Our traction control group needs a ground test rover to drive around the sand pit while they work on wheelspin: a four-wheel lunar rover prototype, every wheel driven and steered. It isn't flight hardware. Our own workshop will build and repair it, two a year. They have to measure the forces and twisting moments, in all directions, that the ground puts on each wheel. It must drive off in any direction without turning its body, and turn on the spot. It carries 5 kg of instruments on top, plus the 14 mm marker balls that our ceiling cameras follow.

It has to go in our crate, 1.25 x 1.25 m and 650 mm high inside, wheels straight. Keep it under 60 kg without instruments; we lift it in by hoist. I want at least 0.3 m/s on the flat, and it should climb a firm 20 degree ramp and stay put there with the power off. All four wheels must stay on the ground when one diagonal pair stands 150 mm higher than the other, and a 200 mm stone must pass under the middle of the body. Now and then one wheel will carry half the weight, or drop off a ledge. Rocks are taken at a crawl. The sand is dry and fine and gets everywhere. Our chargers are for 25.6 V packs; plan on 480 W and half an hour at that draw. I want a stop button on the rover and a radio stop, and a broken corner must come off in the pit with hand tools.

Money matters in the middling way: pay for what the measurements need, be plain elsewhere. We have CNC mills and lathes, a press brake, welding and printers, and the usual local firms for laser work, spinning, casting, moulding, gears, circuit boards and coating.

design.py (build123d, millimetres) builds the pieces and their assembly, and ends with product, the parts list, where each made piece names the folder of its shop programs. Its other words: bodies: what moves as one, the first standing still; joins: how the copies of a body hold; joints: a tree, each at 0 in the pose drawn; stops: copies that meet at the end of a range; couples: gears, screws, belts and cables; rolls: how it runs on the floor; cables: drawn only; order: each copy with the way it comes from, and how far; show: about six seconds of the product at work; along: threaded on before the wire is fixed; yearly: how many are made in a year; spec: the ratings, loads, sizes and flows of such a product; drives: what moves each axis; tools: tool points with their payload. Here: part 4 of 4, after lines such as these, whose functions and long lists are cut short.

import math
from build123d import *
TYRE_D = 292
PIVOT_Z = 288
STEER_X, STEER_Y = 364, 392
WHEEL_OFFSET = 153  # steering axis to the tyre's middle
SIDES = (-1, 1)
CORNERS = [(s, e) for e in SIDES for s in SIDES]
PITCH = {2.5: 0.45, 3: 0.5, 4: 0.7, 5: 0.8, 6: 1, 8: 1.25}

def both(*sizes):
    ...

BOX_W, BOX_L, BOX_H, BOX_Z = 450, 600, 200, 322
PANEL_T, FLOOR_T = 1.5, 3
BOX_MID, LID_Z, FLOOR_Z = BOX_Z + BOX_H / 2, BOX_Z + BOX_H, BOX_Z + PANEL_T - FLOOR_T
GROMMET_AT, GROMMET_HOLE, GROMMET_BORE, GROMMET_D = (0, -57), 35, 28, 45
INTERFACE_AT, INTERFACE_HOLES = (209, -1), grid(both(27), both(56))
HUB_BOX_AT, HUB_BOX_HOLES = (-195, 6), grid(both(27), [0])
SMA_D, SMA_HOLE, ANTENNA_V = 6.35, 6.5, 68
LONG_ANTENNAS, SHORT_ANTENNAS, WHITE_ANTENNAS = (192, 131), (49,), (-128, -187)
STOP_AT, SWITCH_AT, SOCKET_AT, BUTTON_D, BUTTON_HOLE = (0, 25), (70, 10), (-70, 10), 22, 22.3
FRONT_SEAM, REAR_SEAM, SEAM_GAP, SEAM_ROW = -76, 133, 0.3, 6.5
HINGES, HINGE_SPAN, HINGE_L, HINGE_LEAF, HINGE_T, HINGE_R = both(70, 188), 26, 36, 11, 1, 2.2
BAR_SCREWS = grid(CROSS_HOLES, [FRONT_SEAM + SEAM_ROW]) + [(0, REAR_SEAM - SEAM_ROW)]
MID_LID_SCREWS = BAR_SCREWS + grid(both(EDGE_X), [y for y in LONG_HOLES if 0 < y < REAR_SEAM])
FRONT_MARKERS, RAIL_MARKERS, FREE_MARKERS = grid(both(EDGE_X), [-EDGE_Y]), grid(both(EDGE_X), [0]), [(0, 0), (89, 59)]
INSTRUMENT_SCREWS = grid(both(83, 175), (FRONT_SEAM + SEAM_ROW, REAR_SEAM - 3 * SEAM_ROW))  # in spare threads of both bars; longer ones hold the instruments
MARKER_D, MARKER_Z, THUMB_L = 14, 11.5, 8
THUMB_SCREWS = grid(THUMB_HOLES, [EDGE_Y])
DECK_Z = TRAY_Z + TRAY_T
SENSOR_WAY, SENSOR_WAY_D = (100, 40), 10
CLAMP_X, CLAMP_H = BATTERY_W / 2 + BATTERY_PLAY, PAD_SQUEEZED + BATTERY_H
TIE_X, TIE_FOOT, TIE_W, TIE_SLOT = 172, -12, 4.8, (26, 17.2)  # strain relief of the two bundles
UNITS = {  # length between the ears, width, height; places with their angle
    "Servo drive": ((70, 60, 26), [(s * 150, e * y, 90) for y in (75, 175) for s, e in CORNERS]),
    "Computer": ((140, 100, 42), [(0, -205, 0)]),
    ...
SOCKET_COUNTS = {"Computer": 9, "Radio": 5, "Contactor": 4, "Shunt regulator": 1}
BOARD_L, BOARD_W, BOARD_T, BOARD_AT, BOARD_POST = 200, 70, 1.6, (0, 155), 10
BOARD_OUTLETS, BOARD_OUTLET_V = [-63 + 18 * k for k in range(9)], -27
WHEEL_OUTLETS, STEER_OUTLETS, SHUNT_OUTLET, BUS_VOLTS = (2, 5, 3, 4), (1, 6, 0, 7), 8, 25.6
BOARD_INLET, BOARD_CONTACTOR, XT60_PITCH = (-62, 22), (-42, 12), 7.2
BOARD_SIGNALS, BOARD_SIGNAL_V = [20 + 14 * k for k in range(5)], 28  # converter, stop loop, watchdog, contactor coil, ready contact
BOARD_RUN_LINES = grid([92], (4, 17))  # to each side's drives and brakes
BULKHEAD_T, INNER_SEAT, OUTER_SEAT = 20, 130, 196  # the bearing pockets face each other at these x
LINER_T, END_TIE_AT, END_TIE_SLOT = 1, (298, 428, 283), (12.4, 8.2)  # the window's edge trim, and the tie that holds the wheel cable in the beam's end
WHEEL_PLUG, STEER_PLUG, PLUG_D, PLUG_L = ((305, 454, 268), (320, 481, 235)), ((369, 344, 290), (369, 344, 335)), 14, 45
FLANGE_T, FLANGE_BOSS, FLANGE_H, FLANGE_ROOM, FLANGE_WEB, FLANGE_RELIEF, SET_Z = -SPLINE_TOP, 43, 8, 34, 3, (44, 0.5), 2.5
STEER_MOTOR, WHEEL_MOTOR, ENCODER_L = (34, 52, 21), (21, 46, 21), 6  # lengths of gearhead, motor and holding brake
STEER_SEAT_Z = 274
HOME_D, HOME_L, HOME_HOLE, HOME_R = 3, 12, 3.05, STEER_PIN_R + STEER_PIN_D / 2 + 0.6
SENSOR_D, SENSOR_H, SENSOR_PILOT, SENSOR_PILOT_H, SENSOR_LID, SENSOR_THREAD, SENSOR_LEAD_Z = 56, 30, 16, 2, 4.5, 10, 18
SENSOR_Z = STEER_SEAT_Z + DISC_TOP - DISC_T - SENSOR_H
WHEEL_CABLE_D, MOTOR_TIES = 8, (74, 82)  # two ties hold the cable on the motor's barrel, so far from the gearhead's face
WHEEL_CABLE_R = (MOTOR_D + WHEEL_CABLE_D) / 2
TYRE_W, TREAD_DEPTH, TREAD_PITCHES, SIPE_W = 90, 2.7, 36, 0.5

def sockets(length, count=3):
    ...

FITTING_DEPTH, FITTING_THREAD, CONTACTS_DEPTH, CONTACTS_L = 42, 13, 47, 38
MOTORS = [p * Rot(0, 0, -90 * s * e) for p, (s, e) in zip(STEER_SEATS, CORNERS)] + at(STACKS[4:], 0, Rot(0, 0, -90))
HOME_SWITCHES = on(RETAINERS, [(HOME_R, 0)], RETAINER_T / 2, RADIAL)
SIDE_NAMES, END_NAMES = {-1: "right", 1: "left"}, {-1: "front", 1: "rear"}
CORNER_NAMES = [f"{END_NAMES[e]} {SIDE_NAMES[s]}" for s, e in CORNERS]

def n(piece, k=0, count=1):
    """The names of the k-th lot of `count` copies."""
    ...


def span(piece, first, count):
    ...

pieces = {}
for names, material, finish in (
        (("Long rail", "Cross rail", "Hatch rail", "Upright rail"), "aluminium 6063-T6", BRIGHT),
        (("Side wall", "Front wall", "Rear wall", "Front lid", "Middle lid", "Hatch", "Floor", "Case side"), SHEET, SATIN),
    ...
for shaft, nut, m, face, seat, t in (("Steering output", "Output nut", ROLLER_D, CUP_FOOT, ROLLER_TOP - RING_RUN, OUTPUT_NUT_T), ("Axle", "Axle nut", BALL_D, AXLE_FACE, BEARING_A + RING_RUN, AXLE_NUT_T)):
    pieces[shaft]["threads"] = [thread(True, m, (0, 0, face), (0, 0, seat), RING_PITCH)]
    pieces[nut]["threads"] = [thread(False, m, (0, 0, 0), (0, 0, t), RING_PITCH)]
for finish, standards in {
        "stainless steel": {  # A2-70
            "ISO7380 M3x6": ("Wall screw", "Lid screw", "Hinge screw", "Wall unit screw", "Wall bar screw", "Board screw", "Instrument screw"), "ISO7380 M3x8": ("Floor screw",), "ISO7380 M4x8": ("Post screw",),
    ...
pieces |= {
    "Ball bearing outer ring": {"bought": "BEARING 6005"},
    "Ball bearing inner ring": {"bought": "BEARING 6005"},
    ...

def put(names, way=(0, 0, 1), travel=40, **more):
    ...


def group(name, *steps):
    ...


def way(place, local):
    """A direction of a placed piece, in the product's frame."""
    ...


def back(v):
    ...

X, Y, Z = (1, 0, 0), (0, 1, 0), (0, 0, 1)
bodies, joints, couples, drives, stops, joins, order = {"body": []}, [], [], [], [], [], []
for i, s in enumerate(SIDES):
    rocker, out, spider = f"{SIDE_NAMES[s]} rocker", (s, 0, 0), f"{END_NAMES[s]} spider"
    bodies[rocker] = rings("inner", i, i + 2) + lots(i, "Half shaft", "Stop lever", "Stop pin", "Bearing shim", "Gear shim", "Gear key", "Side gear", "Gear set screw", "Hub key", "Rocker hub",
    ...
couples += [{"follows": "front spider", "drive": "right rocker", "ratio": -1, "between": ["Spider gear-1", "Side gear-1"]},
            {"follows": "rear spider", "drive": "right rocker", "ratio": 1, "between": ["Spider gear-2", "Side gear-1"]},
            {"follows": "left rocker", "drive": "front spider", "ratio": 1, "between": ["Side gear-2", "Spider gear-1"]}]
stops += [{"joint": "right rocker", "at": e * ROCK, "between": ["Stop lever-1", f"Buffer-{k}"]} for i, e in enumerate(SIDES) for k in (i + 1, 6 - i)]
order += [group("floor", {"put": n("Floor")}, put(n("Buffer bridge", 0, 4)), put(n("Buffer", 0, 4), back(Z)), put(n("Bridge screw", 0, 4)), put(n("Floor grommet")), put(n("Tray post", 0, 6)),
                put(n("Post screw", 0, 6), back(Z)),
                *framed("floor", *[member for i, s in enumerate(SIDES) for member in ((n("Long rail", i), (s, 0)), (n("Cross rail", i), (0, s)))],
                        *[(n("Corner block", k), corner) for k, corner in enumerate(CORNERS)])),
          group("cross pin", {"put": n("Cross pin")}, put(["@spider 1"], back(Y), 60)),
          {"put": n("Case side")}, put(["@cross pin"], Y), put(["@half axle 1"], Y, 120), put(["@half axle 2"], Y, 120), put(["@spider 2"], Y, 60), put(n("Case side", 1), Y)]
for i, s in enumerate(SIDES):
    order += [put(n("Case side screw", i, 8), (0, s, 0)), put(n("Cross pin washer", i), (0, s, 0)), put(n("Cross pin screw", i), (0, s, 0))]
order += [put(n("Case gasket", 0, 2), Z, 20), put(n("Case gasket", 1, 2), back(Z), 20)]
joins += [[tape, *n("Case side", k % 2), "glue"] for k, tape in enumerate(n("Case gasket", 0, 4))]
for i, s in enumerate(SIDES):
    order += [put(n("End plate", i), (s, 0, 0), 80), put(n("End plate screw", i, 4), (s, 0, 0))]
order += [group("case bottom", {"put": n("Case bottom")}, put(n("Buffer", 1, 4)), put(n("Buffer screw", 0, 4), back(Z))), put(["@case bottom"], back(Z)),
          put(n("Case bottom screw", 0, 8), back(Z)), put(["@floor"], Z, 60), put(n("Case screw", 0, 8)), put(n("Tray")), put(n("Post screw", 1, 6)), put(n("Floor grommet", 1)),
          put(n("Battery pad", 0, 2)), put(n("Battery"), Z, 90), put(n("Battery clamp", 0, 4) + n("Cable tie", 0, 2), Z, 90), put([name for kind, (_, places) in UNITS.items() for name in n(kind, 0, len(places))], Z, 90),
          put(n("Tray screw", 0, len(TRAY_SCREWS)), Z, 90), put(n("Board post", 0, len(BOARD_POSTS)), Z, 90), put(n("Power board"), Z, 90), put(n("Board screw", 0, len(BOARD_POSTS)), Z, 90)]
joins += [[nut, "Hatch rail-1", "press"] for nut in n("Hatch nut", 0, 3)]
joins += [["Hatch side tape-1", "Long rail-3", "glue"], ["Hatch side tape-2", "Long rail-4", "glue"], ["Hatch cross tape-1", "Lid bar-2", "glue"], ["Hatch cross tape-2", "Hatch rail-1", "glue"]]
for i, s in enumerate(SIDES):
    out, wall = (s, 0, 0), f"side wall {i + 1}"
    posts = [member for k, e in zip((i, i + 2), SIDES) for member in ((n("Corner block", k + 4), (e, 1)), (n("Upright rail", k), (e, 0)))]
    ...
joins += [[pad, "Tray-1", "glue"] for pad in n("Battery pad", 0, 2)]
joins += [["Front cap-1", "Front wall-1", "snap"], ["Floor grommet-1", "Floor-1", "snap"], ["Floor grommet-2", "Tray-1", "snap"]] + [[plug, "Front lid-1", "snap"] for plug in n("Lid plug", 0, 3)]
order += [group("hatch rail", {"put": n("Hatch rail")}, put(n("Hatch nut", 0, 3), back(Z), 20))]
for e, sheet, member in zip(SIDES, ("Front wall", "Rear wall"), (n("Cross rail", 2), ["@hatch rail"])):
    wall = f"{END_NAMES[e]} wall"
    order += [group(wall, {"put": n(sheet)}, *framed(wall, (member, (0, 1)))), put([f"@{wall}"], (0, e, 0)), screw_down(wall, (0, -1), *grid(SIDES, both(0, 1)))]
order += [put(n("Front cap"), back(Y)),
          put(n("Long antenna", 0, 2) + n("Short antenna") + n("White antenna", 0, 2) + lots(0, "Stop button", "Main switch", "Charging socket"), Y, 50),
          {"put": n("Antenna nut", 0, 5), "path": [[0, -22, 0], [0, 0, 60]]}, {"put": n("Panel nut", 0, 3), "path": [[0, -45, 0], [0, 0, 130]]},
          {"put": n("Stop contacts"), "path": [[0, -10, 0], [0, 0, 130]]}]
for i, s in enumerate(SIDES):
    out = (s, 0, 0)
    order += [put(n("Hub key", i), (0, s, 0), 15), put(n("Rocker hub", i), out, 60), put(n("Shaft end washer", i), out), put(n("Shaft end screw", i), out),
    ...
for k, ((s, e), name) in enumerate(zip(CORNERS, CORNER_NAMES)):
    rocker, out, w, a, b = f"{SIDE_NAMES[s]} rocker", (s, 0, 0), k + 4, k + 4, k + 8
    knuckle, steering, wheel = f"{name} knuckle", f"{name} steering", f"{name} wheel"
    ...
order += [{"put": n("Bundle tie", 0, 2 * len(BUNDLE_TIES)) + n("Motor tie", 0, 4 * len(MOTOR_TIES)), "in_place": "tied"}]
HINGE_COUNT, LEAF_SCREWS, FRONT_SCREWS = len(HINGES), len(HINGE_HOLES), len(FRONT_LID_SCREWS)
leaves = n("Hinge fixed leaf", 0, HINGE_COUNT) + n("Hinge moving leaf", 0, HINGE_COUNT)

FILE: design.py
order += [group("hatch", {"put": n("Hatch")}, put(leaves), put(n("Hinge screw", 1, LEAF_SCREWS)), put(n("Lid nut", 0, LEAF_SCREWS), back(Z))),
          group("middle lid", {"put": n("Middle lid")}, put(n("Lid bar", 0, 2), back(Z)), put(span("Lid screw", FRONT_SCREWS, len(BAR_SCREWS)) + n("Instrument screw", 0, len(INSTRUMENT_SCREWS))), put(n("Hatch cross tape"), Y, 20),
                put(span("Marker", 4, 2)), put(span("Lid nut", LEAF_SCREWS, 2), back(Z)), put(["@hatch"]), put(n("Hinge screw", 0, LEAF_SCREWS))),
          put(n("Hatch side tape", 0, 2)), put(n("Hatch cross tape", 1)), put(["@middle lid"]), put(n("Front lid")), put(n("Lid screw", 0, FRONT_SCREWS) + span("Lid screw", FRONT_SCREWS + len(BAR_SCREWS), len(MID_LID_SCREWS) - len(BAR_SCREWS))),
          put(n("Thumb screw", 0, 3) + n("Marker", 0, 4) + n("Lid plug", 0, 3))]
bodies["hatch"] = n("Hatch") + leaves[HINGE_COUNT:] + n("Hinge screw", 1, LEAF_SCREWS) + n("Lid nut", 0, LEAF_SCREWS)
UNSCREWED = 360 * THUMB_L / PITCH[3]
for i, spot in enumerate(THUMB_SCREWS):
    bodies[f"thumb screw {i + 1}"] = n("Thumb screw", i)
    joints += [{"name": f"thumb screw {i + 1}", "type": "screw", "on": "body", "moves": f"thumb screw {i + 1}", "at": [*spot, LID_Z], "axis": Z, "pitch": PITCH[3], "range": [0, UNSCREWED], "comes_out": True}]
# the open hatch lies back on the nearest marker
REST = (REAR_SEAM - FREE_MARKERS[1][1], MARKER_Z - HINGE_R)
HATCH_OPEN = 180 - math.degrees(math.atan2(REST[1], REST[0]) + math.asin((MARKER_D / 2 - HINGE_R) / math.hypot(*REST)))
joints += [{"name": "hatch", "type": "hinge", "on": "body", "moves": "hatch", "at": [0, REAR_SEAM, LID_Z + HINGE_R], "axis": X, "range": [0, HATCH_OPEN], "holds_by": "hand",
            "after": {f"thumb screw {i + 1}": UNSCREWED for i in range(len(THUMB_SCREWS))}}]
stops += [{"joint": "hatch", "at": HATCH_OPEN, "between": ["Hatch-1", "Marker-6"]}]

# Supply rails:
#   25.6 V motor bus, 19 A, 37 A peak: battery, 40 A main fuse, main switch, power board, out to the contactor and back (6 mm2); a fused outlet and a two-core lead (1.5 mm2) to each servo drive.
#     A ninth outlet goes to the shunt regulator, which holds the bus at 31 V when the battery is full or cut off; a 25 degree descent returns 16 W.
#   25.6 V control, 3 A: taken on the board ahead of the contactor; one fuse for the converter, and one for the stop loop with the contactor's coil and the eight brakes (1 A).
#   12 V, 4 A: converter to stop receiver and computer; from the computer along the network lead to the radio, and along the CAN leads through the bus hubs to the drives' logic and the sensor interfaces;
#     from each steering drive to its home switch.
#   5 V: from the computer to the inertial unit and the angle sensor; from each drive to its encoder; from each interface to its two force sensors.
# Wheel motors (3.3 A, 6.6 A peak): servo drives 1 to 4, 8 mm cable with phases, Hall sensors, encoder and brake (0.1 A, from the drive's brake output).
# Steering motors (1.4 A, 2.7 A peak): drives 5 to 8, 7 mm cable, which carries brake and home switch too, and leaves out the encoder's index. No fans.
# Stop loop: power board, stop button, stop receiver's relay and the computer's watchdog contact in series give the enable line, which feeds the precharge resistor and the contactor's coil.
# Run line: the enable line behind the computer's ready contact. It switches the contactor and, along the CAN leads, feeds the enable input of all eight drives and the brake outputs.
# Brakes: springs close them, so they hold at a stop, with the rover off and with a corner unplugged. 50 mN m through 540 to 1 is 27 N m at each wheel, less than the reducer's peak;
#   on a 25 degree ramp a wheel needs 8 N m, and 11 on the low side. The steering's 8 mN m through 1,900 to 1 is 15 N m, where that ramp asks 12.
# Start: the enable line charges the bus through 47 ohm (0.55 A, 0.5 s), with the brakes closed; the computer closes its ready contact, and with it the contactor, once the drives report the bus within 1 V,
#   or gives up after 2 s and opens the watchdog's contact. Each drive opens its brake only when it holds its axis itself.
#   The computer reads the contactor's mirror contact: it refuses to start on a welded one, and it lets go at every stop, so releasing the button starts nothing.
# Rocks are met at a crawl. The wheel drives back off when a force sensor reads 30 N m about its steering axis, so a blocked wheel stays under the steering reducer's 37 N m;
#   a strike at full speed, 67 N m at most, is within its rating for a collision.
# Each steering axis homes at every start, on its switch 15 degrees outward, and checks its count whenever it passes there; it searches at low current, and turns back at a hard stop.
# The battery stays in the box: the charging socket reaches it through the fuse holder's 10 A tap.
def cable(d, finish, *points):
    """Points are (body, place) or (body, place, direction); a missing direction halves the angle between the neighbours."""
    spots = [Vector(p[1]) for p in points]
    legs = [(b - a).normalized() for a, b in zip(spots, spots[1:])]
    ways = [Vector(p[2]) if len(p) > 2 else legs[max(k - 1, 0)] + legs[min(k, len(legs) - 1)] for k, p in enumerate(points)]
    return {"d": d, "finish": finish, "through": [[p[0], list(spot), list(w.normalized())] for p, spot, w in zip(points, spots, ways)]}


def socket(name, k=0, which=1):
    (length, _, height), places = UNITS[name]
    x, y, angle = places[k]
    u = sockets(length, SOCKET_COUNTS.get(name, 3))[which]
    return Vector(x + u * (angle == 0), y + u * (angle != 0), DECK_Z + height + 7)


def wall_socket(s, unit_at, which):
    return Vector(s * (BOX_W / 2 - PANEL_T - 31), unit_at[0] + sockets(66)[which], BOX_MID + unit_at[1])


def board(u, v):
    return Vector(BOARD_AT[0] + u, BOARD_AT[1] + v, DECK_Z + BOARD_POST + BOARD_T)


def behind(fitting, depth, shift=0):
    return Vector(shift - fitting[0], BOX_L / 2 - depth, BOX_MID + fitting[1])


def lead(d, finish, a, b, level, leaves=Z, enters=Z):
    """A lead inside the box: it leaves its socket squarely, crosses at its own level and comes down on the other."""
    bend = 3.5 * d
    ends = [(Vector(p), Vector(w)) for p, w in ((a, leaves), (b, enters))]
    feet = [p + w * bend * (not w.Z) for p, w in ends]
    run = Vector(feet[1].X - feet[0].X, feet[1].Y - feet[0].Y, 0)
    reach, halves = min(bend, run.length / 2), []
    for (p, w), foot, sign in zip(ends, feet, (1, -1)):
        half = [("body", p, w * sign)]
        if level - p.Z > (2.2 - w.Z) * bend:
            half += [("body", (foot.X, foot.Y, level - bend), (0, 0, sign))]
        if w.Z or level - p.Z > 2.2 * bend:
            half += [("body", Vector(foot.X, foot.Y, level) + run.normalized() * sign * reach, run)]
        halves += [half]
    if run.length < 2.2 * bend:
        halves[1].pop()
    return cable(d, finish, *halves[0], *halves[1][::-1])


JACKET, PLUS, SIGNAL, GROMMET_Z = "black rubber", "red plastic", "grey plastic", BOX_MID + GROMMET_AT[1]
cables = []

for k, ((s, e), name) in enumerate(zip(CORNERS, CORNER_NAMES)):
    rocker, knuckle = f"{SIDE_NAMES[s]} rocker", f"{name} knuckle"

    def path(body, *points):
        """Written for the rear left corner, and mirrored to this one."""
        return [(body, *[(s * x, e * y, z) for x, y, z in (p[:3], p[3:])[:len(p) // 3]]) for p in points]

    def bundle(y, track):
        """Through the tie and the grommet and round the bow to the beam; track is the distance outside the bundle's middle."""
        return path("body", *[(x, y, GROMMET_Z + track, 1, 0, 0) for x in (TIE_X - 12, TIE_X + 12, 214, 234, 286)]) + path(rocker, (326 + track, y, 323, 0, 0, -1))

    inboard, outboard = 1 - e, 1 + e
    # every force sensor's lead points to the rear: the rear ones follow the wheel cable's loop; the front ones share the steering cable's hole and hang in a loop of 230, of which full lock takes 175
    by_the_hole = (path(rocker, (294, 262, 281), (298, 297, 284.5), (311, 311, 283.5), (324, 310, 273), (331, 303, 238), (336, 297, 192), (351, 296, 170))
                   + path(knuckle, (366, 301, 190), (365, 324, 219)))
    by_the_end = (path(rocker, (293, 290, 275, 0, 1, 0), (293.5, 358, 288, 0, 1, 0), (293.8, 402, 288, 0, 1, 0), (293.9, *END_TIE_AT[1:]), (294, 446, 275), (297, 470, 246), (308, 488, 210))
                  + path(knuckle, (335, 492, 192), (359, 475, 203), (364, 448, 220)))
    wheel_plug, steer_plug = [[(*p, *(Vector(ends[1]) - Vector(ends[0]))) for p in ends] for ends in (WHEEL_PLUG, STEER_PLUG)]
    home, tab = (HOME_SWITCHES[k] * Pos(0, 0, HOME_L)).position, (MOTORS[k + 4] * Pos(WHEEL_CABLE_R, 0, FLANGE_H + sum(WHEEL_MOTOR) + 0.5)).position
    from_home = ((329, 356, 239), (329, 346, 249)) if s * e > 0 else ((313, 400, 239), (306, 386, 238), (312, 358, 242))
    by_the_flank = (340, 430, tab.Z, 0, -1, 0)
    cables += [
        cable(WHEEL_CABLE_D, JACKET, ("body", socket("Servo drive", k, inboard), Z), *path("body", (146, 51, 404), (124, 37, 422), (103, 17, 404), (122, 5, 374)), *bundle(4.6, 4.6),
              *path(rocker, (322, 6, 294), (308, 16, 283), (304.5, 42, 275.5, 0, 1, 0), (304.5, 230, 275.5, 0, 1, 0), (300, 296, 276, 0, 1, 0), (300, 360, 288, 0, 1, 0), (300, 402, 288, 0, 1, 0),
                    (300, *END_TIE_AT[1:]), (301, 440, 278))),
        cable(11, JACKET, *path(rocker, (301, 440, 278, 0, 1, -0.45), *wheel_plug)),
        # past the plug the wheel cable's loop is 280 long, of which full lock takes 240; it is then tied along the motor, so that the lead's tab takes no pull and no bend
        cable(11, JACKET, *path(rocker, wheel_plug[1]),
              *path(knuckle, (343, 514, 213, 6, 7.5, -2.5), (391, 515, 192, 6, -7, -4), (392, 479, 176, -5.5, -7.5, -3.5), (369, 465, 168, -9.5, -1.5, -2.5), by_the_flank)),
        cable(WHEEL_CABLE_D, JACKET, *path(knuckle, by_the_flank, (340, 416.5, tab.Z, 0, -1, 0), (315.5, STEER_Y, tab.Z, -1, 0, 0)), (knuckle, tab, (-s, 0, 0))),
        cable(7, JACKET, ("body", socket("Servo drive", k + 4, inboard), Z), *path("body", (146, 132, 416), (128, 80, 432), (106, 30, 426), (95, 9, 394), (119, 4.6, 364)), *bundle(4.6, -4.6),
              *path(rocker, (316, 7, 299), (305, 21, 294), (304.5, 44, 296, 0, 1, 0), (304.5, 200, 296, 0, 1, 0), (297.5, 280, 295, 0, 1, 0), (302, 304, 293), (312, 314.5, 290.5), (322, 319, 284, 1, 0.4, -1))),
        cable(10, JACKET, *path(rocker, (322, 319, 284, 1, 0.4, -1), (327, 321, 258, 0, 0, -1), (348, 332.5, 234), (369, 344, 258, 0, 0, 1), *steer_plug)),
        cable(5, JACKET, *path(rocker, steer_plug[1], (366, 352, 381), (364, 381 - 1.5, STEER_SEAT_Z + FLANGE_H + sum(STEER_MOTOR) + 2.5, 0, 1, 0.1))),
        cable(2, JACKET, (rocker, home, way(HOME_SWITCHES[k], Z)), *path(rocker, *from_home, (336, 346, 264), (355, 348, 300), (358, 346, 340), (364, 344, 346), (*STEER_PLUG[1], 0, 0, -1))),
        cable(4, JACKET, ("body", wall_socket(s, INTERFACE_AT, 1 + e), (-s, 0, 0)), ("body", (s * 165, 175 + 15 * e, 428 + 6 * e)), ("body", (s * 158, 70, 432 + 6 * e)),
              ("body", (s * 140, 11 * e + 10, 410)), ("body", (s * 134, 11 * e, 378)), *bundle(11, 0),
              *path(rocker, (319, 13, 296), (303, 19, 284), (297, 44, 273.5, 0, 1, 0), (296.5, 200, 273.5, 0, 1, 0)), *(by_the_end if e > 0 else by_the_hole),
              (knuckle, (s * STEER_X, e * STEER_Y + SENSOR_D / 2 + 6, SENSOR_Z + SENSOR_LEAD_Z), back(Y)))]
    for j, outlet in ((k, WHEEL_OUTLETS[k]), (k + 4, STEER_OUTLETS[k])):
        cables += [lead(5, PLUS, board(BOARD_OUTLETS[outlet], BOARD_OUTLET_V), socket("Servo drive", j), 440 + 6 * (j // 2))]
    cables += [lead(4, SIGNAL, socket("Servo drive", k, outboard), socket("Servo drive", k + 4, outboard), 394)]
for i, s in enumerate(SIDES):
    inward = (-s, 0, 0)
    cables += [lead(4, SIGNAL, socket("Computer", 0, 8 * i), wall_socket(s, HUB_BOX_AT, 0), 440, Z, inward),
               lead(4, SIGNAL, wall_socket(s, HUB_BOX_AT, 1), socket("Servo drive", i + 4, 0), 430, inward),
               lead(4, SIGNAL, wall_socket(s, HUB_BOX_AT, 2), wall_socket(s, INTERFACE_AT, 1), 470, inward, inward),
               lead(4, SIGNAL, socket("Servo drive", i, 0), socket("Servo drive", i + 2, 2), 432),
               lead(3, "yellow plastic", board(*BOARD_RUN_LINES[i]), socket("Servo drive", i + 6, 2), (486, 404)[i])]
TERMINALS = [Vector(x, 60, DECK_Z + CLAMP_H + 8) for x in both(50)]
cables += [
    lead(6, PLUS, TERMINALS[1], socket("Main fuse", 0, 2), 475),
    lead(6, PLUS, socket("Main fuse", 0, 0), behind(SWITCH_AT, FITTING_DEPTH, 4), 435, Z, back(Y)),
    lead(6, PLUS, board(BOARD_INLET[0] + XT60_PITCH / 2, BOARD_INLET[1]), behind(SWITCH_AT, FITTING_DEPTH, -4), 425, Z, back(Y)),
    lead(6, PLUS, socket("Contactor", 0, 0), board(BOARD_CONTACTOR[0], BOARD_CONTACTOR[1] + XT60_PITCH / 2), 436),
    lead(6, PLUS, socket("Contactor", 0, 3), board(BOARD_CONTACTOR[0], BOARD_CONTACTOR[1] - XT60_PITCH / 2), 420),
    lead(6, JACKET, TERMINALS[0], board(BOARD_INLET[0] - XT60_PITCH / 2, BOARD_INLET[1]), 468),
    lead(4, PLUS, socket("Main fuse"), behind(SOCKET_AT, FITTING_DEPTH, -3), 432, Z, back(Y)),
    lead(4, JACKET, TERMINALS[0], behind(SOCKET_AT, FITTING_DEPTH, 3), 484, Z, back(Y)),
    lead(4, PLUS, board(BOARD_SIGNALS[0], BOARD_SIGNAL_V), socket("Converter", 0, 0), 490),
    lead(4, "yellow plastic", board(BOARD_SIGNALS[1], BOARD_SIGNAL_V), behind(STOP_AT, CONTACTS_DEPTH, 4), 447, Z, back(Y)),
    lead(4, "yellow plastic", socket("Stop receiver", 0, 2), behind(STOP_AT, CONTACTS_DEPTH, -4), 455, Z, back(Y)),
    lead(4, "yellow plastic", board(BOARD_SIGNALS[3], BOARD_SIGNAL_V), socket("Contactor"), 462),
    lead(3, SIGNAL, socket("Contactor", 0, 2), socket("Computer", 0, 7), 508),
    lead(5, PLUS, board(BOARD_OUTLETS[SHUNT_OUTLET], BOARD_OUTLET_V), socket("Shunt regulator", 0, 0), 412),
    lead(3, SIGNAL, board(BOARD_SIGNALS[2], BOARD_SIGNAL_V), socket("Computer", 0, 2), 496),
    lead(3, SIGNAL, board(BOARD_SIGNALS[4], BOARD_SIGNAL_V), socket("Computer", 0, 6), 500),
    lead(4, PLUS, socket("Converter"), socket("Computer", 0, 3), 415),
    lead(3, PLUS, socket("Converter", 0, 2), socket("Stop receiver"), 502),
    lead(5, "blue plastic", socket("Computer", 0, 4), socket("Radio", 0, 2), 480),
    lead(3, SIGNAL, socket("Inertial unit"), socket("Computer", 0, 1), 408),
    cable(3, SIGNAL, ("body", (INNER_SEAT - BULKHEAD_T - 5, 25, PIVOT_Z + 5), Y), ("body", (*SENSOR_WAY, FLOOR_Z - 10), Z), ("body", (*SENSOR_WAY, 420), Z),
          ("body", (95, 20, 436)), ("body", (20, -180, 436)), ("body", socket("Computer", 0, 5), back(Z))),
    *[lead(2.5, JACKET, source, behind((u, ANTENNA_V), 8), BOX_MID + ANTENNA_V, Z, back(Y)) for u, source in
      zip(LONG_ANTENNAS + SHORT_ANTENNAS + WHITE_ANTENNAS, [socket("Radio", 0, 0), socket("Radio", 0, 1), socket("Stop receiver", 0, 0), socket("Radio", 0, 3), socket("Radio", 0, 4)])]]
SPOT_TURN = math.degrees(math.atan2(STEER_Y, STEER_X))


def steer(angle):
    return {f"{name} steering": s * e * angle for (s, e), name in zip(CORNERS, CORNER_NAMES)}


def curve(angle):
    return {f"{name} steering": -e * angle for (s, e), name in zip(CORNERS, CORNER_NAMES)}


product = {
    "name": "Four-wheel lunar rover testbed",
    "yearly": 2,
    "pieces": pieces,
    "bodies": bodies,
    "joins": joins,
    "joints": joints,
    "stops": stops,
    "couples": couples,
    "drives": drives,
    "tools": [{"on": "Middle lid-1", "at": [0, 0, LID_Z], "payload_kg": 5}],
    "rolls": {"along": [0, -1, 0], "wheels": [[f"{name} wheel", f"Tyre-{k + 1}"] for k, name in enumerate(CORNER_NAMES)]},
    "cables": cables,
    "order": order,
    "show": [{"move": {"roll": 450}, "seconds": 1.4}, {"move": curve(20), "seconds": 0.7}, {"move": steer(SPOT_TURN), "seconds": 1.2}, {"move": steer(90), "seconds": 0.9},
             {"move": steer(0), "seconds": 1.4}, {"move": {"roll": 0}, "seconds": 1.4}],
    "spec": {"grams": 51000,
             "size": [2 * (STEER_X + WHEEL_OFFSET) + TYRE_W, 2 * STEER_Y + TYRE_D, None], "volts": BUS_VOLTS, "watts": 480},
}
